**Hand-over after the visit: camera drone for hire**

The customer is a rental firm. It hires out camera aircraft by the day to surveyors, security teams and event crews, and wants a six-rotor drone (hexacopter) for its own fleet and two partner firms. We would build 150 a year.

Hirers get half an hour of instruction. They land hard, pack in the rain and mix up parts between aircraft. One person must be able to set it up, change the battery and pack it without tools. Anything put together wrongly must refuse to fit or be obvious at a glance. A damaged rotor station should be exchangeable at the hire counter.

What they need:
- Payload 1.65 kg, supplied with 12 V at 3 A.
- About 25 minutes of hover with no camera fitted.
- Flight at 12 m/s, and landings at a sink rate of 1 m/s.
- Control and picture out to 5 km in the open.
- Rain, and -25 to 50 °C.
- No more than 2 m across in flight. Packed for a car boot, no item longer than 650 mm.
- No more than 12 kg with battery, without camera.
- In flight the camera sees all round, with nothing of the aircraft beside it. On the ground there is room for 180 mm of camera below its plate.

Their cameras all hang from one plate, which we can't change: 135.6 mm wide, 83 mm long, 3 mm thick, with bevelled corners. It has two 2.4 mm holes 128 mm apart, 5.5 mm from the rear edge. A third lies in line with the right-hand one, seen from the front, 77 mm from that edge.

Our works machines metal and assembles by hand in small batches, with plastics made to order. It can't lay up carbon laminate, and that won't change for this job.

# The design

**What the brief means in numbers**

The mass budget is 8.5 kg without camera. Without carbon laminate, my sum of the pieces comes nearer 9.6 kg, so I size everything for 11.2 kg with payload, or 110 N.

- Hover: 18 N a rotor.
- Full thrust: 35 N a rotor, or 210 N in all, 1.9 times the weight.
- Landing at 1 m/s: 0.5 × 11.2 × 1² = 5.6 J.

**Rotors and span**

1. *566 mm propellers on a 600 mm radius.* The span is 1,200 + 566 = 1,766 mm, and each propeller packs within 650 mm. Neighbouring tips pass about 30 mm apart at the closest.

2. *Each rotor leans 3° about its arm, in alternate directions.* At hover the side force gives 18 × sin 3° × 0.6 m = 0.57 N m of yaw, on top of the 0.5 N m of drag torque. The lift lost is 0.14%.

3. *Direct drive.* The propeller needs 0.5 N m at 2,900 rpm in loaded hover and 0.9 N m at 4,000 rpm. The motor is rated 0.6 and peaks at 0.9 N m. I estimate the hub's rocking moment at 15 m/s and full thrust at 3.4 N m. The two 688 bearings stand 15.3 mm apart between centres, so each carries 220 N. The 8 mm shaft sees 3,400 / 50 = 68 MPa.

4. *Propellers in glass-filled nylon, moulded.* We need 900 a year, in two hands. Nylon needs deep roots: the hub is 11 mm high and the root 9 to 8 mm deep. Grooves from below core the roots, because solid nylon that thick would have voids where the load is highest.

**Arms a hirer can't get wrong**

5. *Arms plug in.* Folding arms lose. Hinged down at the socket's mouth, 230 mm out, a pod would reach 413 mm below the arms, past the feet at 334 mm. A hinge also leaves a broken arm as a workshop job. Here a 28 mm spigot enters its socket by 40 mm and carries the bending. A hand collar, M36 × 1.5, lets go after six turns. Power, signal and lamp leads connect in the same movement.

6. *Keys for the two hands.* A 4 mm pin in each arm runs into a slot, which lies on top of the socket for clockwise rotors and underneath for the others. An arm in the wrong socket hangs upside down. Propellers sit on two pins, 18 mm apart for clockwise and 22 mm for the others, in blind holes. The wrong hand, or an upturned propeller, stands on the pins, 5 mm high, where the knob's 8.4 mm stud doesn't reach the thread.

7. *Tube 25 × 1 mm in 7075.* In a hard landing a pod of about 0.6 kg pulls down with 55 N. At the pin holes that is 55 × 377 / 341 = 61 MPa.

8. *Two 3 mm plates, 26 mm apart, with the sockets between them.* The arms' bending becomes push and pull in the plates, and the gap houses the power board.

**Legs out of the picture**

9. *Retracting legs.* Fixed skids would stand in the camera's view on both sides. These swing 70° from a 22° lean, which brings them level and above the belly's underside. Lifting takes about 0.3 kg × 9.81 × 0.2 m = 0.6 N m; the bought unit gives 3.

10. *Bowed skids as springs.* Each 14 × 1 mm skid stands on its rubber ends, with 10 mm under the middle. One side has a stiffness of 3 × 71,000 × 868 / 195³ = 25 N/mm, so a leg goes flat at 500 N. That puts 500 × 0.111 = 56 N m on the down lock. The two skids take up 5 J of the 5.6; struts, rubber and locks must take the rest. If a lock gives way, the aircraft tips with its propellers turning, so the retract unit has one for 1.5 × 56 = 84 N m, the usual margin in aircraft; a 60 N m lock would have only 7% in hand. The unit may weigh more than the 108 g I count.

**Battery and camera under the belly**

11. *A drawer from the rear.* A pack on top would displace the satellite receiver and compass, or put them beside leads that carry 54 A. The drawer goes in one way up and latches by hand. The pack is 22.2 V × 22 Ah = 488 Wh. Its outlet stays dead until the drawer is home and a button under the belly is latched.

12. *Two grooved rails take the camera plate from the nose.* Sprung balls drop into the rear holes, and a thumb screw enters the third and clamps. The plate's underside is 226 mm above the ground.

**Leads and electronics**

13. *Leads run inside arms and body.* Only the antennas' leads show, in a short loop at each leg's pivot. Each arm has two power leads, a signal pair and a lamp pair. Each speed controller is limited to 24 A, so the rotors take at most 144 A of the battery connector's 150 and leave 6 A for all else.

14. *The flight board stands on gel mounts with a steel plate.* Together they swing at 24 Hz, half the rotors' turning rate.

**How it is made at 150 a year**

- Body shells and cap: moulded ASA, 2 mm walls, drafted, with a lapped seam that sheds rain.
- Pod shells and skid tees: moulded PA6-GF30. Lenses: moulded polycarbonate.
- Battery tray and antenna brackets: sintered PA12. The tray's latches and undercuts would need a complex mould for only 150 pieces.
- Frame plates: laser-cut 7075, then tapped.
- Arm tubes and struts: sawn 7075, drilled in jigs. Skids: the same, rolled first.
- Sockets, spigots, collars, hubs and motor parts: turned, then milled where needed. Spigots are hard anodised, since they rub at every hire.
- Motor mounts, clamp caps, leg brackets and rails: milled.
- Bought: motor stators and magnets, bearings, speed controllers, retract units, connectors, battery, radio, receiver and antennas.

**Order of assembly**

1. Screw sockets, leg brackets, belly posts, battery socket and power board to the lower plate; close with the upper plate.
2. Fit the belly with its payload socket and power button, then the rails.
3. Plug in and bolt on the legs. Fingers reach the board's plugs through windows in the upper plate.
4. Fit flight board, radio and receiver, then upper shell, gasket and cap.
5. Build each arm complete: tube, spigot, collar, mount, motor, controller, pod and lamp.
6. Plug in the arms, fit propellers and knobs, and slide in the battery.

For service, four screws free the cap over the electronics. An arm changes by its collar and a propeller by its knob.

**Check against the brief**

| Target | Verdict |
|---|---|
| Payload 1.65 kg | Met by calculation: 1.9 times the weight in thrust |
| 12 V, 3 A | Met: a fused converter of its own for 12 V, 3 A, and 5 A pins |
| 25 min hover, no camera | To be tested: 43 A × 22.2 V for 25 min takes 81% of the pack, and frost will cut that |
| 12 m/s | Missed: blade roots and motor mounts have too little fatigue margin at full thrust and speed together. To be tested once they are larger; loads taken at 15 m/s |
| Landing at 1 m/s | To be tested: the 84 N m lock has 50% in hand when the skid goes flat. Touching down on one leg first, whose skid takes up only 2.5 J, has yet to be worked out |
| 5 km radio | To be tested: the antennas lie nearly level when the legs are up, which weakens the signal to both sides. Range must be worked out for that; if it falls short, the antenna brackets must change |
| Rain, -25 to 50 °C | To be tested. Lithium polymer packs are commonly rated down to -20 °C only, so ours needs special cells or a heater |
| 2 m across | Met: 1,766 mm |
| Items up to 650 mm | Met: the propeller is longest, 566 mm |
| 12 kg | Met: 8.5 kg budget, about 9.6 kg by sum of pieces |
| Clear view in flight | Met but for the rails' lips and the thumb screw, which reach up to 12 mm below the camera's plate; raised legs lie higher. Question to the customer: does any camera look out within 12 mm of its plate? |
| 180 mm under the plate | Met: 226 mm, 216 with skids flat |
| Camera plate | Width and thickness met: grooves 136 × 3.2 mm for 135.6 × 3. Seat not shown: the grooves' ends are rounded by 1.5 mm and need relief, or a square rear edge stops before the holes line up with the balls |
| No tools | Met for collars, latches and thumb screw. Knobs to be tested with the 430 N spring |
| Wrong assembly | Arms met: a wrong one hangs upside down. Propellers met by calculation, and to be tested with hirers: a wrong one stands 5 mm high, so the thread begins 3.65 + 5 = 8.65 mm below the knob's foot. The 8.4 mm stud catches none of it, where a 12 mm stud would catch about 3 mm. A right propeller keeps 8.4 - 3.65 - 0.7 of chamfer = 4 mm. Camera plate missed: backwards it still locks, with a hole 0.5 mm from the screw's place. The rail needs a sprung pin for the right-hand rear hole, drawn down by hand to let the plate slide in. A backward plate has no hole there, so the pin stays visibly out |
| Exchange at the counter | Met: complete arms, in two hands |

**Trade-offs I accept, and two weak spots I don't**

- Aluminium and nylon add about 1.1 kg to the budget.
- Propeller roots and the corners of the motor mounts have little fatigue margin at full thrust and speed together. Both need endurance tests before hire. A lost blade can injure, so both also need larger sections, to be worked out for that load; they add weight. Deeper blade roots must stay cored, with no wall thicker than now, or the nylon gets voids.
- The propeller's spring presses with 430 N, which makes the knob stiffer to turn. At full thrust it holds (430 - 35) × 14 mm = 5.5 N m, against 3.4. With 235 N it would hold only 2.8, and a rocking propeller can work loose. Keeping the hub seated takes 3,400 / 14 + 35 = 278 N. The moment is my estimate, so I ask for 1.5 × 278 = 417 N; whether fingers still tighten the knob has to be tried. If not, its 15 mm head must grow. It also needs a stop at 430 N, a quarter-turn after it touches the spring.

**Open points**

Not yet in the model that follows:
- Larger blade roots and motor mounts: they hold up its release.
- So do the groove relief, the rail's pin, the knob's stop and a pack for -25 °C.

The camera question must be answered before release too: a yes changes the rails.

design.py (build123d, millimetres) builds the pieces and their assembly, and ends with product, the parts list, where each made piece names the folder of its shop programs. Its other words: bodies: what moves as one, the first standing still; joins: how the copies of a body hold; joints: a tree, each at 0 in the pose drawn; after: joints that move first; holds_by: the pair that keeps a setting, or hand, or load; lifted: off the floor for this move; stops: copies that meet at the end of a range; cables: drawn only; order: each copy with the way it comes from, and how far; show: about six seconds of the product at work; comes_out: pulls right out; in_place: wound, tied or threaded where it sits; limbs: a latch, tab or flap that bends as part of its piece; carries: the load of its use; yearly: how many are made in a year; spec: the ratings, loads, sizes and flows of such a product; drives: what moves each axis; tools: tool points with their payload; balances: it walks, flies, swims or balances. Part 1 of 3:

FILE: design.py
"""Six-rotor camera aircraft with plug-in arms, retracting legs and a battery drawer. The nose points to -y."""

import functools
import math

from build123d import *


# Layout
ARMS, ARM_STEP = 6, 60
ARM_Z = 334  # the plane of the arms; body and pod heights are measured from it
ROTOR_R = 600
CANT = 3  # each rotor leans about its arm, so that its thrust adds to its yaw torque
BLADE_ANGLES = (101, 164, 15, 77, 153, 26)  # the rotors at rest, from +x
CW, CCW = -1, 1
UPPER, LOWER = 1, -1
RIGHT, LEFT = 1, -1

# Standard parts and their holes
CLEAR = {3: 3.4, 4: 4.5}
PITCH = {3: 0.5, 4: 0.7, 5: 0.8, 6: 1, 12: 0.75, 36: 1.5}
TAP_DRILL = {3: 2.5, 4: 3.3, 5: 4.2, 6: 5}
BUTTON_HEAD = {3: (5.7, 1.65, 2), 4: (7.6, 2.2, 2.5)}  # ISO 7380: diameter, height, key
HEAD_WELL, EDGE = 6.2, 0.3
INSERT_D, INSERT_L, INSERT_HOLE = 4, 4, 6
PIN_D, SHORT_PIN, LONG_PIN, PIN_PRESS = 3, 6, 12, 0.02
CORD, GLAND = 1.5, 1.2  # every O-ring is squeezed 20%
SEAL_WASHER = (7, 3.2, 0.5)
BOARD_T, BOARD_HOLE = 1.6, 3.2

# Body skin. Hull rows and the cap's rim: height, half width, half length, corner. Lobe rows: radius, half width, half height
HULL = [(-92, 72, 108, 50), (-84, 79, 113, 53), (-68, 86, 116.5, 56), (-46, 91, 117.8, 56), (-10, 92.5, 119, 55), (12, 88, 114, 50), (31, 80, 106, 42)]
LOBE = [(-4, 160, 28), (55, 160, 28), (78, 140, 28), (90, 110, 27.5), (100, 85, 27), (111, 64, 26.5), (126, 45, 25.5), (150, 30, 24.5), (178, 24, 23.5)]
CAP_RIM, CAP_TOP, CAP_SLOPE, CAP_BLEND, CROWN_RADII = (33, 78, 104, 40), 47.5, 7, 5, (1000, 1500)
SHELL_WALL, SHELL_SEAM, RIB_DRAFT = 2, 0, 0.6
BELLY_Z, DECK_Z = HULL[0][0], HULL[-1][0]
FLOOR_Z = BELLY_Z + SHELL_WALL
LOBE_END, CUFF_D, CUFF_L, CUFF_BORE = 176, (46, 40.5), 8, 37.8
CUFF_INSIDE = [(-4, 42), (-2.5, 42), (3, CUFF_BORE), (CUFF_L + 0.1, CUFF_BORE), (CUFF_L + 4, 1)]
HATCH = (68, 94, 30)  # the opening under the cap
CAP_SCREWS = [(x, y) for x in (-58, 58) for y in (-84, 84)]
SHELL_SCREW_R, SHELL_SCREW_ANGLE = 156, 6.5  # one on each side of every arm
SEAM_LIP, SEAM_LIP_H, SEAM_PLAY = 0.9, 1.5, 0.1  # the upper shell laps over a lip on the lower and sheds rain
BOSS_D, INSERT_BOSS_D, BOSS_H, BOSS_FLOOR, BOSS_CORE = 10, 8, 6, 3, 15.5
GASKET_OUT, GASKET_W, GASKET_T = 0.8, 3.8, 3  # closed-cell foam, squeezed by a third
CAP_BOSS_D, CAP_WELL = 11, 7.4
COAX_PORT, COAX_PORT_D = (26, -44), 7  # y and z in the belly's flanks
PORT_GROMMET, PORT_GROMMET_X, PORT_TILT, COUPLER = (10, 3.7, 1.5), 90.2, 5, (4, 20)  # the antenna's lead parts in this grommet
DRAIN, DRAIN_STEP = (30, 3), (12, 110)

# Frame
PLATE_T, PLATE_Z, PLATE_R = 3, 13, 98
PLATE_OUT = PLATE_Z + PLATE_T
TONGUE_W, TONGUE_END, PLATE_CORNER = 34, 143, 4
NOSE_TAB_W, NOSE_TAB_END = 46, 111
WAY_R, WAY_D = 78, 16  # cable ways between the arms
WAY_GROMMET, WAYS_USED = (19, 12, 2), [(LOWER, 30), (LOWER, 210), (LOWER, 330), (UPPER, 210), (UPPER, 330)]
UPPER_WINDOW, LOWER_WINDOW = 56, 68
HAND_WINDOWS = {UPPER: (55, 34, 22), LOWER: (57, 34, 18)}  # radius, length, width; fingers reach the power board's corner plugs through them
TONGUE_SLOT, TONGUE_SLOT_R = (30, 14), 115
RIB_RADII, RIB_W, RIB_SCREW_Y, RIB_THREAD = (94, 136), 8, 10, 10
POST_X, POST_YS, POST_D, POST_THREAD, POST_DRILL = 64, (-55, 0, 55), 7, 8, 10
POST_L = -PLATE_OUT - FLOOR_Z

# Arm root. Profiles are (x from the socket's mouth, diameter)
MOUTH_R = 230
SOCKET_D, WAIST_D, SOCKET_L, WIRE_BORE = 37, 20, 140, 14
LOCK_THREAD, LOCK_L, LOCK_RELIEF, RELIEF_D = 36, 10, 12.5, 33.8  # M36 x 1.5
BARREL_START = 14
DRAG_RING, DRAG_BORE = 33, RELIEF_D + 2 * GLAND  # an O-ring 33 x 1.5 in the thread's relief keeps the collar from shaking loose
SPIGOT_BORE, SPIGOT_D, SPIGOT_L = 28, 27.92, 40  # the spigot's hard coat takes 0.025 of the play
CONTACT_BORE, CONTACT_DEPTH, NECK_D, NECK_END, BARREL_END = 20, 54, 25, 59, 50
CONTACTS, CONTACT_L = [(3.5, y, 2) for y in (-4, 4)] + [(1.2, y, -4.5) for y in (-4.5, -1.5, 1.5, 4.5)], 5  # diameter, y, z; they mate one way only
CLOCK_X, CLOCK_Z, PLUG_KEY, CLOCK_PLAY = -52, 8.5, (3, 11.3), 0.06  # a pin clocks the receptacle, and a keyway the plug
CUFF_SEAL_X, CUFF_SEAL_ROOT, CUFF_RING = -47.5, CUFF_BORE - 2 * GLAND, 35  # O-ring 35 x 1.5 under the shells' cuff
SOCKET_OUTSIDE = [(0, RELIEF_D), (-1.2, LOCK_THREAD), (-LOCK_L, LOCK_THREAD), (-LOCK_L, RELIEF_D), (-LOCK_RELIEF, RELIEF_D),
                  (-LOCK_RELIEF, LOCK_THREAD), (-BARREL_START, LOCK_THREAD), (-BARREL_START, SOCKET_D), (0.5 - SOCKET_L, SOCKET_D), (-SOCKET_L, SOCKET_D - 1)]
SOCKET_INSIDE = [(0, SPIGOT_BORE + 1.2), (-1.5, SPIGOT_BORE), (-SPIGOT_L - 1, SPIGOT_BORE), (-SPIGOT_L - 1, CONTACT_BORE),
                 (-CONTACT_DEPTH, CONTACT_BORE), (-CONTACT_DEPTH, WIRE_BORE), (1 - SOCKET_L, WIRE_BORE), (-SOCKET_L, WIRE_BORE + 2)]
RIB_XS = [r - MOUTH_R for r in RIB_RADII]
SOCKET_WAISTS = [(RIB_XS[0] + RIB_W / 2, RIB_XS[1] - RIB_W / 2, WAIST_D), (RIB_XS[1] + RIB_W / 2, -NECK_END, WAIST_D), (-NECK_END, -BARREL_END, NECK_D)]
KEY_D, KEY_L, KEY_X, KEY_TOP = 4, 30, -7, 16.3  # through both walls of spigot and tube
KEY_SLOT_W, KEY_SLOT_L, KEY_FLARE = 4.1, 9.3, 1  # the key meets the mouth 9 from home and is guided from 6; the contacts touch at 5
FLANGE_D, FLANGE_T, ROOT_END = 33, 3, 7
SEAL_X, SEAL_W, SEAL_ROOT, SEAL_RING = -36.5, 2, SPIGOT_BORE - 2 * GLAND, 25  # O-ring 25 x 1.5
TUBE_D, TUBE_WALL, TUBE_L, TUBE_START, TUBE_PIN_HOLE, GLUE_LINE = 25, 1, 364, -33, 3.1, 0.1
SPIGOT_OUTSIDE = [(-SPIGOT_L, SPIGOT_D - 1), (0.8 - SPIGOT_L, SPIGOT_D), (0, SPIGOT_D), (0, FLANGE_D),
                  (FLANGE_T, FLANGE_D), (FLANGE_T, SPIGOT_BORE), (ROOT_END, SPIGOT_BORE)]
SPIGOT_INSIDE = [(-SPIGOT_L, CONTACT_BORE), (TUBE_START, CONTACT_BORE), (TUBE_START, TUBE_D + 2 * GLUE_LINE),
                 (ROOT_END - 0.4, TUBE_D + 2 * GLUE_LINE), (ROOT_END, TUBE_D + 1)]
COLLAR_D, COLLAR_START, COLLAR_LIP, COLLAR_RELIEF = 42, -13.5, 28.4, (-1, 36.6)
COLLAR_OUTSIDE = [(COLLAR_START, COLLAR_D - 2), (COLLAR_START + 1, COLLAR_D), (ROOT_END - 2, COLLAR_D), (ROOT_END, COLLAR_D - 4)]
COLLAR_WAIST = (-8.5, 1, 40.6)  # between its two rims
COLLAR_INSIDE = [(COLLAR_START, DRAG_BORE + 1), (COLLAR_START + 1, DRAG_BORE), (-LOCK_L, DRAG_BORE), (-LOCK_L, LOCK_THREAD),
                 (COLLAR_RELIEF[0], LOCK_THREAD), COLLAR_RELIEF, (FLANGE_T, COLLAR_RELIEF[1]), (FLANGE_T, COLLAR_LIP), (ROOT_END, COLLAR_LIP)]
FLUTES, FLUTE_D, FLUTE_R, FLUTE_L = 12, 8, 23.7, 15  # finger grip
COLLAR_TURNS = 10  # the thread lets go after six, and the collar then slides on the tube

# Pod, about the rotor's axis with x outward. Bowls are arcs through (radius, height); neck rows: x, half width, height
BOWL = {UPPER: [(43.5, 0), (41.6, 12), (36, 25)], LOWER: [(43.5, 0), (41.8, -10.5), (37, -20), (32, -23)]}
BOWL_ROOM = {UPPER: [(41.9, 0), (40, 11.6), (34.4, 24.4), (34, 29)], LOWER: [(41.9, 0), (40.3, -10), (35.7, -19.1), (31.9, -21.4)]}
NECK = {UPPER: [(-75, 15.6, 14.4), (-66, 18.5, 14.8), (-52, 26, 17.6), (-38, 31, 21), (-14, 33, 22.5)],
        LOWER: [(-75, 15.6, 14.5), (-66, 18.5, 17), (-52, 26, 19.5), (-38, 31, 21), (-14, 33, 22)]}
POD_WALL, POD_SEAM, DRAFT = 1.6, 0.1, 1.5
POD_FLOOR = BOWL_ROOM[LOWER][-1][1]
POD_SCREWS = [(38, 0), (-32, 20), (-32, -20)]
POD_BOSS = {UPPER: 4.6, LOWER: 8}
POD_WELL, POD_WELL_Z, POD_CLEAR, POD_PILOT, POD_PILOT_Z = 4.8, -4, 2.6, 1.8, 11
VENT_R, VENT, VENT_TOP = 30.2, (11.5, 3.4), -18.5  # 770 mm2 of cooling air, which the bell draws out through its windows
VENT_ANGLES = [180, *[s * a for s in (-1, 1) for a in (16, 28, 40, 52, 64, 76, 104, 116, 128, 168)]]
LENS_R, LENS_Z, LENS_EDGE, LENS_FLANGE_R, LENS_PLAY = 21, -30, -27, 22.8, 0.2
LAMP_Z, LAMP_BOARD, LAMP_SCREW_Y, LAMP_HOLE = -16, (62, 24), 27, 2.7
LAMP_LEAD, LENS_TOP, LENS_DRAIN = (-5, 0), LAMP_Z - 0.4, 3

# Motor mount and speed controller
MOUNT_Z, MOUNT_R, MOUNT_EYE, MOUNT_EAR_D, MOUNT_BLEND = 2, 22, 14, 6.4, 4.5
SADDLE_X, SADDLE_L, SADDLE_W = -45, 14, 41
SADDLE_EDGE, SADDLE_KEEL = -6, (5, -16.5)
GUSSET_L, GUSSET_H = 12, 7  # two gussets under the plate carry the rotor's rocking moment into the saddle
LEAD_WAY, BOSS_SEAT = (17, 9), POD_BOSS[LOWER] + 1  # the leads pass between the gussets, and the pod's bosses seat beside them
CLAMP_Y, CLAMP_R, CLAMP_EAR = 17, 14.5, (3, 7)
MOTOR_CIRCLE, COUNTERSINK = 32, 6.72
ESC, ESC_SCREW_Y, ESC_EAR, ESC_FIN = (50, 26, 10), 18, 2.5, 3

# Motor. Profiles are (height, diameter)
BEARING_BORE, BEARING_D, BEARING_W, BEARING_ZS = 8, 16, 5, (2.2, 17.5)  # 688
INNER_RING_D, OUTER_RING_BORE, BALL_CIRCLE, BALL_D = 10.6, 10.8, 12, 2.4
BEARING_SEAT, JOURNAL_D = BEARING_D + 0.03, BEARING_BORE - 0.01  # bonded outside; g6 inside, so that the bell slides in and out by hand
WAVE_WASHER, WAVE_GAP = (10.5, 8.1, 0.7), 0.5  # preloads both bearings; drawn flat
COLUMN_D, COLUMN_TOP, BASE_D, BASE_TOP = 22, 23.5, 42, 6.5
STATOR_D, STATOR_Z, STACK, TEETH, POLES, AIR_GAP = 60, 9.5, 12, 24, 28, 0.3
LIP_Z = BEARING_ZS[1] + BEARING_W
BASE_OUTSIDE = [(MOUNT_Z, BASE_D), (BASE_TOP, BASE_D), (BASE_TOP, 25), (STATOR_Z, 25),
                (STATOR_Z, COLUMN_D), (COLUMN_TOP - 0.5, COLUMN_D), (COLUMN_TOP, COLUMN_D - 1)]
BASE_INSIDE = [(MOUNT_Z, BEARING_D + 0.8), (MOUNT_Z + 0.4, BEARING_SEAT), (LIP_Z, BEARING_SEAT), (LIP_Z, 14), (COLUMN_TOP, 14)]
SPACER_D, SPACER_BORE, SPACER_L = 15.9, 13.5, BEARING_ZS[1] - BEARING_ZS[0] - BEARING_W
RING_D, RING_BORE, RING_SEAT, RING_Z = 66.5, 64, 63.94, 8.5  # bonded: in frost the aluminium would shrink out of a press fit
COVER_D, COVER_Z, BRIM_Z, BRIM_T, COVER_TOP, COVER_BORE = 81, 24.5, 27, 2, 30, 10
HUB_D, HUB_TOP, HUB_PILOT, HUB_PILOT_H, HUB_CIRCLE, HUB_SCREW_Z = 28, 37, 9.96, 10.7, 19, 33
PIN_CIRCLE = {CW: 18, CCW: 22}  # with blind holes: a propeller of the other hand, or upside down, stands on the pins
COVER_OUTSIDE = [(LIP_Z, 27), (COVER_Z, 27), (COVER_Z, RING_BORE - 0.6), (COVER_Z + 0.4, RING_SEAT),
                 (BRIM_Z, RING_SEAT), (BRIM_Z, COVER_D), (BRIM_Z + BRIM_T, COVER_D), (COVER_TOP, RING_D)]
COVER_INSIDE = [(LIP_Z, 23.2), (COVER_Z, 23.2), (COVER_Z, COVER_BORE), (COVER_TOP - 0.5, COVER_BORE), (COVER_TOP, COVER_BORE + 1)]
WINDOWS, WINDOW_R, WINDOW_W, WINDOW_ARC = 6, 22.5, 12, 16
TRIM_R, TRIM_D = 28, 5  # each bell is spun and balanced to 1 g mm, with epoxy putty in these holes
SHAFT_END, SHOULDER_Z, SHAFT_SEAT, SHAFT_HEAD, SHAFT_TOP = -1, LIP_Z + WAVE_GAP, 10.03, 13, 31.5
SHIM_D, SHIM_T, CLIP_Z, CLIP_T, CLIP_SLOT, CLIP_GROOVE = 10, 0.5, 1, 0.7, 0.75, 6  # DIN 6799 size 6
SHAFT_OUTSIDE = [(SHAFT_END, BEARING_BORE - 1), (SHAFT_END + 0.5, JOURNAL_D), (SHOULDER_Z, JOURNAL_D), (SHOULDER_Z, SHAFT_SEAT - 0.4), (SHOULDER_Z + 0.6, SHAFT_SEAT),
                 (COVER_TOP, SHAFT_SEAT), (COVER_TOP, SHAFT_HEAD - 0.04), (SHAFT_TOP - 0.4, SHAFT_HEAD - 0.04), (SHAFT_TOP, SHAFT_HEAD - 0.8)]
HUB_OUTSIDE = [(COVER_TOP, HUB_D), (HUB_TOP, HUB_D), (HUB_TOP, HUB_PILOT), (HUB_TOP + HUB_PILOT_H - 0.5, HUB_PILOT), (HUB_TOP + HUB_PILOT_H, HUB_PILOT - 1)]
HUB_RECESS, KNOB_THREAD = 2, 6

# Propeller, from the middle of its hub. Rows: radius, chord, thickness, pitch angle, leading edge forward and up
# Each is balanced on an arbor to 1.2 g mm (G6.3), by sanding the heavier blade's underside
PROP_HUB_T, PROP_BORE, PROP_PIN_HOLE, PROP_PIN_DEPTH, BLADE_SECTIONS = 11, 10, 3.2, 8, 28
BLADE = [(7, 24, 9, 0, 12, -2.3), (30, 27, 8, 8, 11.5, 0.3), (56, 45, 5, 20, 13.5, 4.4), (85, 57, 4.3, 18.5, 17, 5.2), (140, 53, 3.5, 14, 17.5, 5.7),
         (200, 40, 2.6, 11, 16.5, 5.2), (252, 28, 1.9, 9.5, 13.5, 4.2), (274, 22, 1.6, 9, 9, 3.7), (283, 9, 1.4, 9, 1, 3.2)]  # deep roots for nylon
PROP_DRAFT, ROOT_BLEND, ROOT_CORE_W = 1, 0.8, 1.5
# Three grooves core hub and root from below, leave ribs along the load and run out in the blade. Points of their floors: radius, forward, up
ROOT_CORES = [[(-8.5, 8.8, -6), (-7, 8.8, 3), (7, 8.8, 3), (12, 8.2, 0.8), (22, 7, 1.5), (46, 7, 2), (72, 7, 0.5)],
              [(6, 4, -6), (7, 4, 3), (11, 4, 2), (22, 1.8, 1.7), (46, 1.4, 0.8), (72, 1.4, -1.5)],
              [(6, -4, -6), (7, -4, 3), (11, -4, 1), (18, -3.4, 0.4), (46, -4, -1), (72, -4, -3.2)]]
AEROFOIL = [(0.5, -0.22), (0.25, -0.3), (0.07, -0.27), (0, 0), (0.07, 0.42), (0.25, 0.7),
            (0.5, 0.68), (0.75, 0.45), (0.95, 0.2), (1, 0), (0.95, -0.15), (0.75, -0.15)]  # blunt trailing edge
DISC_SPRING, DISC_FREE, DISC_GAP, KNOB_SHOULDER = (18, 6.2, 0.7), 1.4, 1.15, 1.25  # 430 N keep the hub seated at full thrust; drawn unloaded
KNOB_Z = HUB_TOP + PROP_HUB_T + DISC_GAP
KNOB_FOOT, KNOB_NECK, KNOB_HEAD, KNOB_H, KNOB_STUD, KNOB_RELIEF = 22, 8.5, 15, 11.5, 8.4, (2.4, 4.6)  # the stud finds no thread over a propeller that stands on the pins; the head's knurl is drawn plain
KNOB_RING, KNOB_RING_Z, KNOB_GLAND = 4.5, -2.65, (2.2, KNOB_RELIEF[1] + 2 * GLAND)  # an O-ring 4.5 x 1.5 locks the knob in the hub and keeps the spring on it
KNOB_OUTSIDE = [(0, KNOB_FOOT), (1, KNOB_FOOT), (5, KNOB_NECK), (7, KNOB_NECK), (9, KNOB_HEAD), (KNOB_H - 0.8, KNOB_HEAD), (KNOB_H, KNOB_HEAD - 1.6)]

# Legs. Lengths along the strut count from the pivot
PIVOT_X, PIVOT_Z, LEAN, LEG_SWING = 134, -40, 22, 70
FOOT_D, FOOT_L, FOOT_END, FOOT_TAPER, FOOT_GRIP, FOOT_ROUND = 20, 36, 4, 5, 0.6, 7
SKID_D, SKID_L = 14, 468
SKID_STRAIGHT, SKID_BOW, SKID_BEND_R = 110, 3.5, 400  # bowed: it stands on its rubber feet, with 10 of spring under the tee
SKID_ARM = (SKID_L - SKID_STRAIGHT) / 2 - SKID_BEND_R * math.radians(SKID_BOW)
SKID_BEND = Pos(0, SKID_STRAIGHT / 2, -SKID_BEND_R) * Rot(-SKID_BOW, 0, 0) * Pos(0, 0, SKID_BEND_R) * Rot(-90, 0, 0)  # where the rear bend ends, with z along the tube
SKID_END = SKID_BEND * Pos(0, 0, SKID_ARM)
LEG_L = (ARM_Z + PIVOT_Z - FOOT_D / 2) / math.cos(math.radians(LEAN)) + (SKID_END * Pos(0, 0, FOOT_END - FOOT_ROUND)).position.Z
RETRACT_L, RETRACT_W, RETRACT_H, RETRACT_MOTOR = 38, 26, 24, (17, 24)
RETRACT_PLUG, RETRACT_PLUG_Y = (3, 4.6, 7), 5.2  # on the motor's end, within its outline
RETRACT_SCREWS, RETRACT_THREAD = [(-30, 6), (-16, -5)], 9  # x and z from the pivot
TRUNNION_W, TRUNNION_R, AXLE_D, TRUNNION_END = 14, 11, 8, 58
BRACKET_X, BRACKET_WEB, CHEEK_X, CHEEK_T, CHEEK_Z, CHEEK_PLAY = (88, 142), 3, (99, 131), 3, -51, 0.1
CHEEK_HOLE = 4.1  # close, so that the screws take a landing in shear
BRACKET_W = RETRACT_W + 2 * (CHEEK_T + CHEEK_PLAY)
STRUT_D, STRUT_TOP, STRUT_BOLT, STRUT_BOLT_HOLE, COAX_ENTRY, STRUT_PORT, STRUT_PORT_D = 20, 23, 31, 3.2, 19, 194, 6
SKID_BOLTS, SKID_BOLT_SEAT = (-24, 24), 7
TEE_WALL, TEE_H, TEE_L, TEE_SEAT, TEE_GAP, TEE_FACE = 2.5, 42, 72, 10, 0.4, 3.6
TEE_SCREWS = [(y, z) for y in (-16.5, 16.5) for z in (13, 33)]
TEE_PEG_D, TEE_PEG_Z, TEE_PEG_H, PEG_HOLE = 6, 23, 1.7, 6.3  # keeps the skid from turning on the strut
STRUT_L = round(LEG_L - STRUT_TOP - TEE_SEAT - 0.3)
AERIAL_AT, AERIAL_RING, AERIAL_ROOT, AERIAL_LEAN = 189.5, (24, 23), (-18.5, 1), 15
AERIAL_BOSS, AERIAL_D, AERIAL_L = (12.5, 21), 11, 68
PINCH_Y, PINCH_FACE, PINCH_SLIT = 16, 3.6, 1.2
JACK_D, JACK_L, SMA_D, SMA_L = 7, 7, 6.35, 6  # SMA, 1/4-36

# Payload mount
RAIL_W, RAIL_H, RAIL_Y, RAIL_EDGE = 13, 22, (-70, 15), 1.5
# A gimbal's plate, 135.6 x 83 x 3 with bevelled corners, slides in from the nose to the grooves' ends. Two sprung balls drop into
# its 2.4 holes, 128 apart and 5.5 from its rear edge; the lock screw's point enters a third, 77 from that edge, and clamps it to the roof.
RAIL_LIP, RAIL_GROOVE, RAIL_BACK, RAIL_ROOF, RAIL_STOP, RAIL_FLARE = 6, 3.2, 2.5, 3, 2, (3, 1.2)
PLUNGER_Y, PLUNGER_D, PLUNGER_L, PLUNGER_BALL, PLUNGER_STROKE = 7.5, 5, 12, 3, 0.9
RAIL_WINDOW, RAIL_WINDOW_Z = (42, 7), -6.5
LOCK_Y, LOCK_SCREW, LOCK_HEAD, LOCK_OUT = -64, (4, 10), (9, 2.5), 4.2  # backed out, with its point clear of the groove
PORT, PORT_Y, PORT_SCREW_X = (32, 14, 11), -99, 11
PORT_WAY, PORT_KERB = (12, 7), (1.2, 2)  # a kerb keeps water on the floor out of the lead's way

# Battery drawer
BATTERY, BATTERY_FRONT, BATTERY_Z = (91, 195, 61), -92, -87
BATTERY_PLUG, BATTERY_PLUG_Z, PLUG_PLAY = (24, 15, 10), -44, 0.3
PLUG_BLADES = [((2, 6, 7), x, 0) for x in (-6, 6)] + [((1, 4.5, 1), 0, z) for z in (-2, 2)]  # size, x, z; the two pilots meet last and part first
FOAM_T, FOAM_GAP, INLET_GASKET, BATTERY_PAD = 6, 4.2, (46, 30), (68, 22)  # the gasket holds the drawer against its barbs, and the pad the pack against the tray's lip
INLET, INLET_SCREW_X, INLET_COLLAR = (46, 15, 43), 17, (23, 9, 6)  # the nylon collar takes both leads through the plate
INLET_Y = BATTERY_FRONT - FOAM_GAP - INLET[1] / 2
CARRIER, INLET_MOUTH, INLET_FLOAT, INLET_FUNNEL = (36, 12, 22), (32, 18), 1.5, 2  # the contacts float in their housing and find the plug
BACKSTOP_Y = BATTERY_FRONT + BATTERY[1] + FOAM_GAP
BATTERY_EDGE, BATTERY_PLAY, STRAP_W, STRAP_T, STRAP_YS = 4, 1, 20, 1, (-32, 40)
TRAY_W, TRAY_WALL, TRAY_FLOOR, TRAY_RIM, TRAY_LIP, TRAY_PLAY = 104, 2.6, 2, -60, 8, 0.4
DOOR_W, DOOR_TOP, DOOR_ARCH, LEAD_IN, LEAD_IN_L, FLOOR_RAMP_L = 95, -20, 4.8, 3, 12, 5
HANDLE_W, HANDLE_END, HANDLE_BAR = 70, 146, (5, 10)
TRAY_FRONT, TRAY_Z, GUIDE_X, GUIDE_Z = BATTERY_FRONT - 4, BATTERY_Z - TRAY_FLOOR, TRAY_W / 2 + TRAY_PLAY, TRAY_RIM + TRAY_PLAY
GUIDE_END, GUIDE_T, GUIDE_LIPS, GUIDE_LIP_L, RUNNER_X, TRAY_RIBS = 95, 2.2, (-66, 5, 76), 24, 45, (-60, 0, 60)
LATCH_Y, LATCH_Z, LATCH_H, LATCH_T, LATCH_SLOT, LATCH_ROOM = (74, 122), -72, 16, 3, 1, 5.5
BARB_Y, BARB, BARB_PLAY, LATCH_BEND, LATCH_GRIP = (98, 104), 2, 0.6, 4.5, 2.5

# Electronics
POWER_FLATS, POWER_CORNER, POWER_HOLES, POWER_LIFT = 124, 8, (42, (30, 150, 210, 330)), 6
FLIGHT_BOARD, FLIGHT_CORNER, FLIGHT_HOLES = 64, 4, 54
DAMPER, DAMPER_STUD, DAMPING_T = (8, 8), 8, 1.5  # board and steel plate, 72 g on 1.6 N/mm, swing at 24 Hz: half of the rotors' turning rate
POWER_INLET, PAYLOAD_PLUG, OUTLET_R, SIGNAL_R, CORNER_PLUG_R, FLIGHT_PLUG_R = (0, -52), (-8, 11), 49, 40, 58, 27  # where the leads meet the boards
INLET_PITCH, INLET_PAD_HOLE, PLUG_H = 14, 4.4, 3
RADIO, RADIO_Y, RADIO_HOLES = (64, 42, 18), -60, (74, 26)
RECEIVER, RECEIVER_Y, RECEIVER_HOLES, RECEIVER_LIFT, PATCH = (52, 42, 10), 70, (44, 34), 15, 35  # its compass lies far from the battery's leads
MODULE_EAR, STUD_L, STANDOFF_THREAD, SOCKET_THREAD = 2, 6, 4.2, 7.5
SWITCH_AT, SWITCH_ROOM = (-61.5, 35), 20  # under the belly, out of the rain and below the rotors
SWITCH_D, SWITCH_THREAD, SWITCH_DEPTH, SWITCH_HEAD, SWITCH_NUT = 12, 12, 18, (14, 1.5), (14, 3)
SWITCH_BUTTON, SWITCH_SEAT, SWITCH_TRAVEL, SWITCH_TAB, SWITCH_TAB_STEP = (9, 2.8), -1, 1.5, (0.5, 2.2, 5), 5


def polar(r, angle):
    return r * math.cos(math.radians(angle)), r * math.sin(math.radians(angle))


def corners(size, y=0):
    return [(i * size[0] / 2, y + j * size[1] / 2) for i in (-1, 1) for j in (-1, 1)]


SHELL_SCREWS = [polar(SHELL_SCREW_R, k * ARM_STEP + s * SHELL_SCREW_ANGLE) for k in range(ARMS) for s in (-1, 1)]
RIB_SCREWS = [(r, y) for r in RIB_RADII for y in (-RIB_SCREW_Y, RIB_SCREW_Y)]
POSTS = [(x, y) for x in (POST_X, -POST_X) for y in POST_YS]
POWER_SCREWS = [polar(POWER_HOLES[0], a) for a in POWER_HOLES[1]]
INLET_PADS = [(POWER_INLET[0] + x * INLET_PITCH / 2, POWER_INLET[1]) for x in (-1, 1)]
FLIGHT_SCREWS = corners((FLIGHT_HOLES, FLIGHT_HOLES))
RADIO_SCREWS = corners(RADIO_HOLES, RADIO_Y)
RECEIVER_SCREWS = corners(RECEIVER_HOLES, RECEIVER_Y)
INLET_SCREWS = [(x, INLET_Y) for x in (-INLET_SCREW_X, INLET_SCREW_X)]
PORT_SCREWS = [(x, PORT_Y) for x in (-PORT_SCREW_X, PORT_SCREW_X)]
MOTOR_SCREWS = [polar(MOTOR_CIRCLE / 2, a) for a in (45, 135, 225, 315)]
CLAMP_SCREWS = [(SADDLE_X, y) for y in (-CLAMP_Y, CLAMP_Y)]
ESC_SCREWS = [(0, y) for y in (-ESC_SCREW_Y, ESC_SCREW_Y)]
LAMP_SCREWS = [(0, y) for y in (-LAMP_SCREW_Y, LAMP_SCREW_Y)]
HUB_SCREWS = [(0, y * HUB_CIRCLE / 2) for y in (-1, 1)]
DRIVE_PINS = {hand: [(x * circle / 2, 0) for x in (-1, 1)] for hand, circle in PIN_CIRCLE.items()}
TRIM_HOLES = [polar(TRIM_R, (k + 0.5) * 360 / WINDOWS) for k in range(WINDOWS)]
RAIL_MIDDLE, RAIL_L = sum(RAIL_Y) / 2, RAIL_Y[1] - RAIL_Y[0]
RAIL_SCREWS = [(0, y - RAIL_MIDDLE) for y in POST_YS[:2]]
AERIAL = Pos(AERIAL_ROOT[0], 0, AERIAL_ROOT[1]) * Rot(0, AERIAL_LEAN, 0) * Pos(0, 0, -AERIAL_BOSS[1])  # the antenna's seat on its bracket
ON = (Align.CENTER, Align.CENTER, Align.MIN)
UNDER = (Align.CENTER, Align.CENTER, Align.MAX)
CUT = Mode.SUBTRACT


# Sketches and bodies that several pieces share
def half_section(outside, inside=None, axis="Z"):
    """The section of a turned piece between two profiles of (place along the axis, diameter)."""
    inside = inside or [(outside[0][0], 0), (outside[-1][0], 0)]
    points = [(d / 2, s) if axis == "Z" else (s, d / 2) for s, d in [*outside, *reversed(inside)]]
    with BuildSketch(Plane.XZ) as section:
        with BuildLine():
            Polyline(*points, close=True)
        make_face()
    return section.sketch


def block(x, y, z):
    """A box between two values on each axis."""
    x, y, z = sorted(x), sorted(y), sorted(z)
    return Solid.make_box(x[1] - x[0], y[1] - y[0], z[1] - z[0], Plane((x[0], y[0], z[0])))


def across(width):
    return -width / 2, width / 2


def eased(rows, count):
    """Rows at even steps, on curves that pass through the given ones and never overshoot them."""
    steps = [math.dist(a, b) for a, b in zip(rows, rows[1:])]
    rates = [[(v - u) / h for u, v in zip(a, b)] for a, b, h in zip(rows, rows[1:], steps)]
    slopes = [rates[0], *([2 * p * q / (p + q) if p * q > 0 else 0 for p, q in zip(a, b)] for a, b in zip(rates, rates[1:])), rates[-1]]
    out = []
    for i in range(count):
        s, k = i * sum(steps) / (count - 1), 0
        while k < len(steps) - 1 and s > steps[k]:
            s, k = s - steps[k], k + 1
        t, h = s / steps[k], steps[k]
        out.append([(1 + 2 * t) * (1 - t) ** 2 * a + t * (1 - t) ** 2 * h * p + t * t * (3 - 2 * t) * b + t * t * (t - 1) * h * q
                    for a, b, p, q in zip(rows[k], rows[k + 1], slopes[k], slopes[k + 1])])
    return out


def inset(rows, wall):
    """The rows of the room behind a wall of even thickness."""
    near = [(rows[max(k - 1, 0)], rows[min(k + 1, len(rows) - 1)]) for k in range(len(rows))]
    return [(r[0], *(r[i] - wall * math.hypot(1, (b[i] - a[i]) / (b[0] - a[0])) for i in range(1, len(r)))) for r, (a, b) in zip(rows, near)]


def smooth_face(points):
    return Face(Wire([Edge.make_spline(points, periodic=True, parameters=list(range(len(points) + 1)))]))


def oval(x, half_width, half_height, middle=0):
    return smooth_face([(x, half_width * c, middle + half_height * s) for c, s in (polar(1, a) for a in range(0, 360, 30))])


def plan(z, half_width, half_length, corner):
    with BuildSketch(Plane.XY.offset(z)) as section:
        RectangleRounded(2 * half_width, 2 * half_length, corner)
    return section.sketch


# Body shells
@functools.cache
def hull(wall):
    """Belly and shoulders as one solid; with a wall, the room inside."""
    with BuildPart() as body:
        loft([plan(*row) for row in eased(inset(HULL, wall), 12)])
        if wall:
            add(block(across(300), across(300), (BELLY_Z + wall, DECK_Z - wall)), mode=Mode.INTERSECT)
    return body.part


@functools.cache
def star(wall):
    """The six fairings of the arm roots, which flare until they meet; with a wall, the room inside."""
    end = LOBE_END - wall
    spread = end * math.tan(math.radians(ARM_STEP / 2))
    with BuildPart() as lobe:
        loft([oval(*row) for row in eased(inset(LOBE, wall), 14)])
        with BuildSketch():
            Polygon((0, 0), (end, 0), (end, spread), align=None)
        extrude(amount=2 * DECK_Z, both=True, mode=Mode.INTERSECT)
    skin = [*lobe.faces().filter_by(GeomType.BSPLINE), lobe.faces().sort_by(Axis.X)[-1]]
    skin += [face.mirror(Plane.XZ) for face in skin]
    return Solid(Shell([face.rotate(Axis.Z, k * ARM_STEP) for k in range(ARMS) for face in skin]))


@functools.cache
def fuselage(wall):
    with BuildPart() as body:
        add(hull(wall))
        add(star(wall))
        if not wall:
            with PolarLocations(LOBE_END, ARMS):
                Cone(CUFF_D[0] / 2, CUFF_D[1] / 2, CUFF_L, rotation=(0, 90, 0), align=ON)
    return body.part


def body_half(side, wall):
    return fuselage(wall).split(Plane.XY.offset(SHELL_SEAM - side * wall), Keep.TOP if side == UPPER else Keep.BOTTOM)


def seam_step(wall, height):
    """The body's outline at the seam, so far inside the skin, raised by a height."""
    outline = section(star(wall), Plane.XY.offset(SHELL_SEAM))
    with BuildPart() as step:
        extrude(outline, height, dir=(0, 0, 1))
    return step.part


def seam_lip():
    return seam_step(SHELL_WALL - SEAM_LIP, SEAM_LIP_H)


def socket_ways():
    with BuildPart() as bore:
        revolve(half_section(CUFF_INSIDE, axis="X"), Axis.X)
    with BuildPart() as ways:
        with PolarLocations(LOBE_END, ARMS):
            add(bore.part)
    return ways.part


def drafted(d, points, z, height):
    """Bosses or core pins that have the diameter d at z and widen from there."""
    wide = d + 2 * abs(height) * math.tan(math.radians(RIB_DRAFT))
    return [Solid.make_cone(d / 2, wide / 2, abs(height), Plane((x, y, z), z_dir=(0, 0, height))) for x, y in points]


@functools.cache
def upper_room():
    with BuildPart() as room:
        add(body_half(UPPER, SHELL_WALL))
        add(seam_step(SHELL_WALL - SEAM_LIP - SEAM_PLAY, SEAM_LIP_H + 2 * SEAM_PLAY))
        add(drafted(INSERT_BOSS_D, SHELL_SCREWS, SHELL_SEAM, DECK_Z) + drafted(INSERT_BOSS_D, CAP_SCREWS, DECK_Z - BOSS_H, BOSS_H), mode=CUT)
        add(socket_ways())
        with Locations(*[(x, y, SHELL_SEAM) for x, y in SHELL_SCREWS]):
            Cylinder(INSERT_D / 2, INSERT_HOLE, align=ON)
            Cone(CLEAR[3] / 2 + 0.2, CLEAR[3] / 2, BOSS_CORE, align=ON)
    return room.part


def deck_openings():
    with BuildPart() as openings:
        with BuildSketch(Plane.XY.offset(DECK_Z)):
            RectangleRounded(2 * HATCH[0], 2 * HATCH[1], HATCH[2])
            with Locations(*CAP_SCREWS):
                Circle(BOSS_D / 2 + 1, mode=CUT)
        extrude(amount=SHELL_WALL + 0.5, both=True)
        with Locations(*[(x, y, DECK_Z) for x, y in CAP_SCREWS]):
            Cylinder(INSERT_D / 2, 2 * BOSS_H + 1)
    return openings.part


def make_upper_shell():
    with BuildPart() as shell:
        add(body_half(UPPER, 0))
        add(deck_openings(), mode=CUT)
        add(upper_room(), mode=CUT)
    return shell.part


@functools.cache
def lower_room():
    with BuildPart() as ribs:  # one side's drawer guide with its gaps for the switch's spanner and the barb, lips, runner and stop
        with BuildSketch(Plane.XY.offset(FLOOR_Z)):
            for start, end in ((TRAY_FRONT - 30, SWITCH_AT[1] - SWITCH_ROOM / 2), (SWITCH_AT[1] + SWITCH_ROOM / 2, BARB_Y[0] - 1), (BARB_Y[1] + BARB_PLAY, LATCH_Y[1])):
                with Locations((GUIDE_X, start)):
                    Rectangle(GUIDE_T, end - start, align=Align.MIN)
        extrude(amount=GUIDE_Z + SHELL_WALL - FLOOR_Z, taper=RIB_DRAFT)
        for y in GUIDE_LIPS:
            add(block((GUIDE_X - TRAY_WALL, GUIDE_X + 1), (y - GUIDE_LIP_L / 2, y + GUIDE_LIP_L / 2), (GUIDE_Z, GUIDE_Z + SHELL_WALL)))
        add(block((RUNNER_X - 1.5, RUNNER_X + 1.5), (TRAY_FRONT - 1, GUIDE_END), (FLOOR_Z, TRAY_Z)))
        with BuildSketch(Plane.XY.offset(FLOOR_Z)):
            with Locations((RUNNER_X, TRAY_FRONT)):
                Rectangle(GUIDE_T, 30, align=(Align.CENTER, Align.MAX))
        extrude(amount=BATTERY_Z + TRAY_LIP - FLOOR_Z, taper=RIB_DRAFT)
        mirror(about=Plane.YZ)
    with BuildPart() as room:
        add(body_half(LOWER, SHELL_WALL))
        add([ribs.part, *drafted(BOSS_D, SHELL_SCREWS, SHELL_SEAM, -DECK_Z)], mode=CUT)
        with BuildSketch(Plane.XY.offset(FLOOR_Z)):
            with Locations((0, PORT_Y)):
                SlotOverall(*(v + 2 * PORT_KERB[0] for v in PORT_WAY))
        extrude(amount=PORT_KERB[1], mode=CUT)
        add(socket_ways())
    return room.part


def lip_ways():
    """The mould forms the guides' lips through these slots in the floor."""
    with BuildPart() as slot:
        for z, into_guide, margin in ((BELLY_Z - 1, 0.8, 2.8), (GUIDE_Z, 0.45, 0.4)):
            with BuildSketch(Plane.XY.offset(z)):
                with Locations((into_guide, 0)):
                    Rectangle(TRAY_WALL + into_guide + margin, GUIDE_LIP_L + 2 * margin, align=(Align.MAX, Align.CENTER))
        loft()
    with BuildPart() as ways:
        with Locations(*[(GUIDE_X, y) for y in GUIDE_LIPS]):
            add(slot.part)
        mirror(about=Plane.YZ)
    return ways.part


@functools.cache
def belly_openings():
    with BuildPart() as openings:
        for y in across(BRACKET_W - CHEEK_T):  # for the leg bracket's cheeks
            add(block((CHEEK_X[0] - 0.6, CHEEK_X[1] + 0.6), (y - CHEEK_T / 2 - 0.6, y + CHEEK_T / 2 + 0.6), (PIVOT_Z, -PLATE_OUT)))
        mirror(about=Plane.YZ)
        add(lip_ways())
        with Locations(*SHELL_SCREWS):
            Cylinder(CLEAR[3] / 2, 2 * BOSS_H)
        add(drafted(HEAD_WELL + 0.2, SHELL_SCREWS, SHELL_SEAM - BOSS_FLOOR, -DECK_Z))
        with BuildSketch(Plane.XY.offset(BELLY_Z)):
            with Locations(*POSTS, *PORT_SCREWS):
                Circle(CLEAR[3] / 2 + 0.1)
            with Locations(SWITCH_AT):
                Circle(SWITCH_D / 2 + 0.1)
            with GridLocations(*DRAIN_STEP, 4, 2):
                SlotOverall(*DRAIN, rotation=90)
        extrude(amount=SHELL_WALL + 0.5, both=True)
        with BuildSketch(Plane.XY.offset(BELLY_Z)):
            with Locations((0, PORT_Y)):
                SlotOverall(*PORT_WAY)
        extrude(amount=SHELL_WALL + PORT_KERB[1] + 0.5, taper=RIB_DRAFT)
    return openings.part


def flank_ports(reach):
    """For the retract unit's motor and the antenna's lead, out to x = reach."""
    with BuildPart() as ports:
        with BuildSketch(Plane.YZ.offset(POST_X)):
            with Locations((0, PIVOT_Z)):
                Circle(RETRACT_MOTOR[0] / 2 + 0.6)
            with Locations(COAX_PORT):
                Circle(COAX_PORT_D / 2)
        extrude(amount=reach - POST_X)
    return ports.part


def door_prism(play, start, end):
    """Only below the tray's rim is it as wide as the tray, which so can't go in upside down. The arch leaves a pack room to swell."""
    wide, narrow = TRAY_W / 2 + play, DOOR_W / 2 + play
    jamb = [(wide, TRAY_Z - play), (wide, TRAY_RIM + play), (narrow, TRAY_RIM + play), (narrow, DOOR_TOP - DOOR_ARCH + play)]
    with BuildPart() as prism:
        with BuildSketch(Plane.XZ.offset(-end)):
            with BuildLine():
                frame = Polyline(*[(-x, z) for x, z in reversed(jamb)], *jamb)
                ThreePointArc(frame @ 1, (0, DOOR_TOP + play), frame @ 0)
            make_face()
        extrude(amount=end - start)
    return prism.part


def doorway(reach):
    return door_prism(TRAY_PLAY, GUIDE_END, reach)


def make_lower_shell():
    with BuildPart() as shell:
        add(body_half(LOWER, 0))
        add(seam_lip())
        add(belly_openings(), mode=CUT)
        add(lower_room(), mode=CUT)
        add(doorway(LATCH_Y[1]), mode=CUT)
        ports = flank_ports(CHEEK_X[0])
        with PolarLocations(0, 2):
            add(ports, mode=CUT)
    return shell.part


def cap_body(wall):
    """A sloping rim under a crown that is curved both ways; with a wall, the room inside."""
    (z, *size), (narrow, wide) = CAP_RIM, CROWN_RADII
    with BuildPart() as body:
        extrude(plan(z - wall / 2, *(v - wall for v in size)), CAP_TOP - z + 2, taper=CAP_SLOPE)
        with BuildSketch(Plane.XZ) as crown:
            with Locations((0, CAP_TOP - narrow)):
                Circle(narrow - wall)
            Rectangle(3 * size[0], 3 * CAP_TOP, mode=Mode.INTERSECT)
        axis = Axis((0, 0, CAP_TOP - wide), (1, 0, 0))
        revolve(crown.sketch.rotate(axis, -6), axis, 12, mode=Mode.INTERSECT)
        fillet(body.faces().sort_by(Axis.Z)[-1].edges(), CAP_BLEND - wall)
    return body.part


@functools.cache
def cap_room():
    with BuildPart() as room:
        add(cap_body(SHELL_WALL))
        add(drafted(CAP_BOSS_D, CAP_SCREWS, DECK_Z - 1, 4 * BOSS_H), mode=CUT)
    return room.part


@functools.cache
def cap_dome():
    with BuildPart() as dome:
        add(cap_body(0))
        with Locations(*[(x, y, DECK_Z) for x, y in CAP_SCREWS]):
            Cylinder(BOSS_D / 2, BOSS_FLOOR, align=ON)  # the bosses seat on the deck and set the gasket's squeeze
            Cylinder(CLEAR[3] / 2 + 0.1, BOSS_H, align=ON, mode=CUT)
        add(drafted(CAP_WELL, CAP_SCREWS, DECK_Z + BOSS_FLOOR, 3 * BOSS_H), mode=CUT)
    return dome.part


def make_top_cap():
    with BuildPart() as cap:
        add(cap_dome())
        add(cap_room(), mode=CUT)
    return cap.part


def make_cap_gasket():
    with BuildPart() as gasket:
        extrude(plan(0, *(v + GASKET_OUT for v in CAP_RIM[1:])), GASKET_T)
        extrude(plan(0, *(v + GASKET_OUT - GASKET_W for v in CAP_RIM[1:])), GASKET_T, mode=CUT)
    return gasket.part

def tray_plan(z, wall):
    """It narrows at the nose, to find the doorway."""
    side = TRAY_W / 2 - wall
    flank = [(side - LEAD_IN, TRAY_FRONT), (side, TRAY_FRONT + LEAD_IN_L), (side, LATCH_Y[1])]
    with BuildSketch(Plane.XY.offset(z)) as outline:
        Polygon(*flank, *[(-x, y) for x, y in reversed(flank)], align=None)
    return outline.sketch


def make_battery_tray():
    side, rear, pack = TRAY_W / 2, LATCH_Y[1], BATTERY[0] / 2
    low, high = LATCH_Z - LATCH_H / 2, LATCH_Z + LATCH_H / 2
    with BuildPart() as room:
        extrude(tray_plan(BATTERY_Z, TRAY_WALL), -BATTERY_Z)
        add(block(across(TRAY_W), (-rear, BATTERY_FRONT), (BATTERY_Z, BATTERY_Z + TRAY_LIP)), mode=CUT)
        add(block(across(TRAY_W + 2), (-rear, rear), (TRAY_RIM, 0)))
        add(hull(SHELL_WALL), mode=Mode.INTERSECT)
    with BuildPart() as tray:
        add(door_prism(0, TRAY_FRONT, rear))
        extrude(tray_plan(TRAY_Z, 0), -TRAY_Z, mode=Mode.INTERSECT)
        add(hull(0), mode=Mode.INTERSECT)
        add(room.part, mode=CUT)
        with BuildSketch(Plane.YZ):  # ramps under the nose and on the rims
            Polygon((TRAY_FRONT, TRAY_Z), (TRAY_FRONT + FLOOR_RAMP_L, TRAY_Z), (TRAY_FRONT, TRAY_Z + LEAD_IN), align=None)
            Polygon((TRAY_FRONT, TRAY_RIM), (TRAY_FRONT, TRAY_RIM - LEAD_IN), (TRAY_FRONT + LEAD_IN_L, TRAY_RIM), align=None)
        extrude(amount=TRAY_W, both=True, mode=CUT)
        add(block(across(HANDLE_W), (BACKSTOP_Y, BACKSTOP_Y + TRAY_FLOOR), (BATTERY_Z, TRAY_RIM)))
        with BuildSketch(Plane.XY.offset(TRAY_RIM)):  # the handle's legs run through the door to the backstop
            with Locations((0, BACKSTOP_Y)):
                RectangleRounded(HANDLE_W, 2 * (HANDLE_END - BACKSTOP_Y), 2 * HANDLE_BAR[0])
                RectangleRounded(HANDLE_W - 2 * HANDLE_BAR[0], 2 * (HANDLE_END - BACKSTOP_Y - HANDLE_BAR[0]), HANDLE_BAR[0], mode=CUT)
                Rectangle(HANDLE_W, HANDLE_END, align=(Align.CENTER, Align.MAX), mode=CUT)
        extrude(amount=-HANDLE_BAR[1])
        for y in STRAP_YS:  # each strap lies in a recess under the floor
            way = [y + v for v in across(STRAP_W + 1)]
            add(block(across(BATTERY[0]), way, (TRAY_Z, TRAY_Z + STRAP_T)), mode=CUT)
            add([block((s * (pack - BATTERY_EDGE), s * (pack + 2 * STRAP_T)), way, (TRAY_Z, BATTERY_Z)) for s in (-1, 1)], mode=CUT)
        for s in (-1, 1):
            for y in TRAY_RIBS:  # ribs that centre the pack
                add(block((s * (pack + BATTERY_PLAY), s * side), (y - 1, y + 1), (BATTERY_Z, TRAY_RIM - 2)))
            add(block((s * (side - TRAY_WALL - LATCH_ROOM), s * side), LATCH_Y, (low - LATCH_SLOT, high + LATCH_SLOT)), mode=CUT)
            add(block((s * (side - LATCH_T), s * side), LATCH_Y, (low, high)))
            add(block((s * side, s * (side + BARB)), (rear - LATCH_GRIP, rear), (low, high)))  # finger and thumb pinch these ridges
            with BuildSketch(Plane.XY.offset(LATCH_Z)):
                Polygon(*[(s * side, BARB_Y[0]), (s * (side + BARB), BARB_Y[1] - 1), (s * (side + BARB), BARB_Y[1]), (s * side, BARB_Y[1])][::s], align=None)
            extrude(amount=LATCH_H / 2, both=True)
    return tray.part


def make_battery_pad():
    with BuildPart() as pad:
        extrude(plan(0, BATTERY_PAD[0] / 2, BATTERY_PAD[1] / 2, 3), FOAM_T)
    return pad.part


def make_inlet_gasket():
    with BuildPart() as gasket:
        with BuildSketch():
            RectangleRounded(*INLET_GASKET, 4)
            RectangleRounded(*INLET_MOUTH, 2, mode=CUT)
        extrude(amount=FOAM_T)
    return gasket.part


def make_battery_strap():
    """Round the pack and the tray's floor; its ring and overlap are left off."""
    low, high = TRAY_Z + STRAP_T, BATTERY_Z + BATTERY[2]
    with BuildPart() as strap:
        with BuildSketch(Plane.XZ):
            with Locations((0, (low + high) / 2)):
                RectangleRounded(BATTERY[0] + 2 * STRAP_T, high - low + 2 * STRAP_T, BATTERY_EDGE + STRAP_T)
                RectangleRounded(BATTERY[0], high - low, BATTERY_EDGE, mode=CUT)
        extrude(amount=STRAP_W / 2, both=True)
    return strap.part


def make_payload_bracket(side):
    (flare_l, flare), front, stop = RAIL_FLARE, -RAIL_L / 2, RAIL_L / 2 - RAIL_STOP
    floor, roof = RAIL_LIP - RAIL_H, RAIL_LIP + RAIL_GROOVE - RAIL_H
    with BuildPart() as rail:
        Box(RAIL_W, RAIL_L, RAIL_H, align=UNDER)
        chamfer(rail.edges().filter_by(Axis.Y).group_by(Axis.Z)[0], RAIL_EDGE)
        with BuildSketch(Plane.YZ.offset(side * (RAIL_W / 2 - RAIL_BACK))) as groove:
            Polygon((front, floor - flare), (front + flare_l, floor), (stop, floor), (stop, roof), (front + flare_l, roof), (front, roof + flare), align=None)
            fillet(groove.vertices().group_by(Axis.X)[-1], 1.5)
        extrude(amount=-side * RAIL_W, mode=CUT)
        with BuildSketch(Plane.YZ):
            with Locations((0, RAIL_WINDOW_Z)):
                SlotOverall(*RAIL_WINDOW)
        extrude(amount=RAIL_W, both=True, mode=CUT)
        with Locations(*RAIL_SCREWS):
            Hole(CLEAR[3] / 2)
            with Locations((0, 0, -RAIL_ROOF)):
                Cylinder(HEAD_WELL / 2, RAIL_H, align=UNDER, mode=CUT)
        with Locations((0, PLUNGER_Y - RAIL_MIDDLE)):
            Hole(PLUNGER_D / 2, -roof)
        if side == RIGHT:
            with Locations((0, LOCK_Y - RAIL_MIDDLE, -RAIL_H)):
                Cylinder(LOCK_SCREW[0] / 2, RAIL_LIP, align=ON, mode=CUT)
    return rail.part


# Pods
def bowl_section(points, start):
    with BuildSketch(Plane.XZ) as section:
        with BuildLine():
            ThreePointArc(*points[:3])
            Polyline(*points[2:], (0, points[-1][1]), (0, start), (points[0][0], start), points[0])
        make_face()
    return section.sketch


def pod_body(side, wall):
    """Bowl and neck of one half pod; with a wall, the room inside, which runs out past the neck's end."""
    rows = inset(NECK[side], wall)
    end = rows[0][0] - 2 * wall
    rows[0] = (end - 0.5, *rows[0][1:])
    lean = math.radians(2 * DRAFT)
    with BuildPart() as body:
        revolve(bowl_section((BOWL_ROOM if wall else BOWL)[side], -side * 30), Axis.Z)
        loft([oval(x, w, h + 0.6, -side * 0.6) for x, w, h in eased(rows, 9)])  # centred past the seam, for draft
        split(bisect_by=Plane.XY.offset(-side if wall else side * POD_SEAM), keep=Keep.TOP if side == UPPER else Keep.BOTTOM)
        split(bisect_by=Plane((end, 0, 0), z_dir=(math.cos(lean), 0, -side * math.sin(lean))))
    return body.part


@functools.cache
def pod_room(side):
    """What the mould's core forms: the room, less its bosses."""
    with BuildPart() as room:
        add(pod_body(side, POD_WALL))
        with BuildSketch(Plane.XY.offset(side * MOUNT_Z)):
            with Locations(*POD_SCREWS[1:]):
                Circle(POD_BOSS[side] / 2)
            with Locations((POD_SCREWS[0][0] + 5, 0)):  # the outer boss runs into the wall
                SlotCenterToCenter(10, POD_BOSS[side])
        extrude(amount=side * 22, taper=-0.6, mode=CUT)
        if side == UPPER:
            with Locations(*POD_SCREWS):
                Cylinder(POD_PILOT / 2, POD_PILOT_Z, align=ON)
        else:
            with Locations(*[(x, y, LAMP_Z) for x, y in LAMP_SCREWS]):
                Cone(POD_BOSS[UPPER] / 2 + 0.15, POD_BOSS[UPPER] / 2, LAMP_Z - POD_FLOOR, align=UNDER, mode=CUT)
                Cylinder(POD_PILOT / 2, LAMP_Z - POD_FLOOR + 0.2, align=UNDER)
    return room.part


@functools.cache
def pod_openings():
    """What the cavity forms in the lower half: screw wells, the lens's hole and the air slots."""
    with BuildPart() as openings:
        with Locations(*[(x, y, POD_WELL_Z) for x, y in POD_SCREWS]):
            Cone(POD_WELL / 2 + 0.25, POD_WELL / 2, 22, align=UNDER)
            Cylinder(POD_CLEAR / 2, -MOUNT_Z - POD_WELL_Z, align=ON)
        with BuildSketch(Plane.XY.offset(POD_FLOOR)):
            Circle(LENS_R + LENS_PLAY)
        extrude(amount=-2 * POD_WALL, taper=-2 * DRAFT)
        with BuildSketch(Plane.XY.offset(VENT_TOP)):
            with Locations(*[Rot(0, 0, a) * Pos(VENT_R, 0) for a in VENT_ANGLES]):
                SlotOverall(*VENT)
        extrude(amount=POD_FLOOR - 2 * POD_WALL - VENT_TOP, taper=-DRAFT)
    return openings.part


def make_upper_pod_shell():
    with BuildPart() as shell:
        add(pod_body(UPPER, 0))
        add(pod_room(UPPER), mode=CUT)
    return shell.part


def make_lower_pod_shell():
    with BuildPart() as shell:
        add(pod_body(LOWER, 0))
        add(pod_room(LOWER), mode=CUT)
        add(pod_openings(), mode=CUT)
    return shell.part


def make_lamp_lens():
    inner, shelf = LENS_R - POD_WALL, POD_FLOOR + POD_WALL
    with BuildPart() as lens:
        with BuildSketch(Plane.XZ):
            with BuildLine():
                TangentArc((0, LENS_Z), (LENS_R - 1, LENS_EDGE), tangent=(1, 0))
                Polyline((LENS_R - 1, LENS_EDGE), (LENS_R, POD_FLOOR), (LENS_FLANGE_R - 0.15, POD_FLOOR),
                         (LENS_FLANGE_R, LENS_TOP), (LENS_FLANGE_R - POD_WALL + 0.2, LENS_TOP),
                         (LENS_FLANGE_R - POD_WALL, shelf), (inner + 0.2, shelf), (inner - 0.7, LENS_EDGE + 1.3))
                TangentArc((0, LENS_Z + POD_WALL), (inner - 0.7, LENS_EDGE + 1.3), tangent=(1, 0))
                Line((0, LENS_Z), (0, LENS_Z + POD_WALL))
            make_face()
        revolve(axis=Axis.Z)
        Hole(LENS_DRAIN / 2)
    return lens.part


# Propellers
def blade_point(row, along, up):
    """A point of a blade's section: along the chord from the leading edge, and up from it, as shares of chord and thickness."""
    radius, chord, thickness, pitch, forward, rise = row
    c, s = polar(1, pitch)
    return Vector(radius, forward - along * chord * c - up * thickness * s, rise - along * chord * s + up * thickness * c)


@functools.cache
def propeller_blank():
    with BuildPart() as blade:
        loft([smooth_face([blade_point(row, *p) for p in AEROFOIL]) for row in eased(BLADE, BLADE_SECTIONS)])
    parting, taper = BLADE[0][-1], 2 * math.tan(math.radians(PROP_DRAFT))
    hub = [(z, HUB_D - taper * abs(z - parting)) for z in (-PROP_HUB_T / 2, parting, PROP_HUB_T / 2)]
    with BuildPart() as propeller:
        revolve(half_section(hub).rotate(Axis.Z, 90), Axis.Z)
        with PolarLocations(0, 2):
            add(blade.part)
        fillet(propeller.edges(Select.NEW), ROOT_BLEND)
    return propeller.part


@functools.cache
def propeller_cores(hand):
    """The grooves and the two pin holes under a propeller."""
    half, foot = ROOT_CORE_W / 2, ROOT_CORE_W / 2 + PROP_HUB_T * math.tan(math.radians(PROP_DRAFT))
    with BuildSketch(Plane.YZ) as section:
        with BuildLine():
            ThreePointArc((-half, -half), (0, 0), (half, -half))
            Polyline((half, -half), (foot, -PROP_HUB_T), (-foot, -PROP_HUB_T), (-half, -half))
        make_face()
    with BuildPart() as grooves:
        for floor in ROOT_CORES:
            loft([Pos(point) * section.sketch for point in floor], ruled=True)
    with BuildPart() as cores:
        with PolarLocations(0, 2):
            add(grooves.part)
        with Locations(*[(x, y, PROP_PIN_DEPTH - PROP_HUB_T / 2) for x, y in DRIVE_PINS[hand]]):
            Cylinder(PROP_PIN_HOLE / 2, PROP_HUB_T, align=UNDER)
    return cores.part


def make_propeller(hand):
    with BuildPart() as propeller:
        add(propeller_blank())
        add(propeller_cores(hand), mode=CUT)
        if hand == CW:
            mirror(about=Plane.XZ, mode=Mode.REPLACE)
        Hole(PROP_BORE / 2)
    return propeller.part


def make_hub_knob():
    relief, core = KNOB_RELIEF
    stud = [(-KNOB_STUD, core), (0.7 - KNOB_STUD, KNOB_THREAD), (-KNOB_SHOULDER - relief, KNOB_THREAD),
            (-KNOB_SHOULDER - relief, core), (-KNOB_SHOULDER, core), (-KNOB_SHOULDER, KNOB_THREAD), (0, KNOB_THREAD)]
    with BuildPart() as knob:
        revolve(half_section(stud + KNOB_OUTSIDE), Axis.Z)
    return knob.part
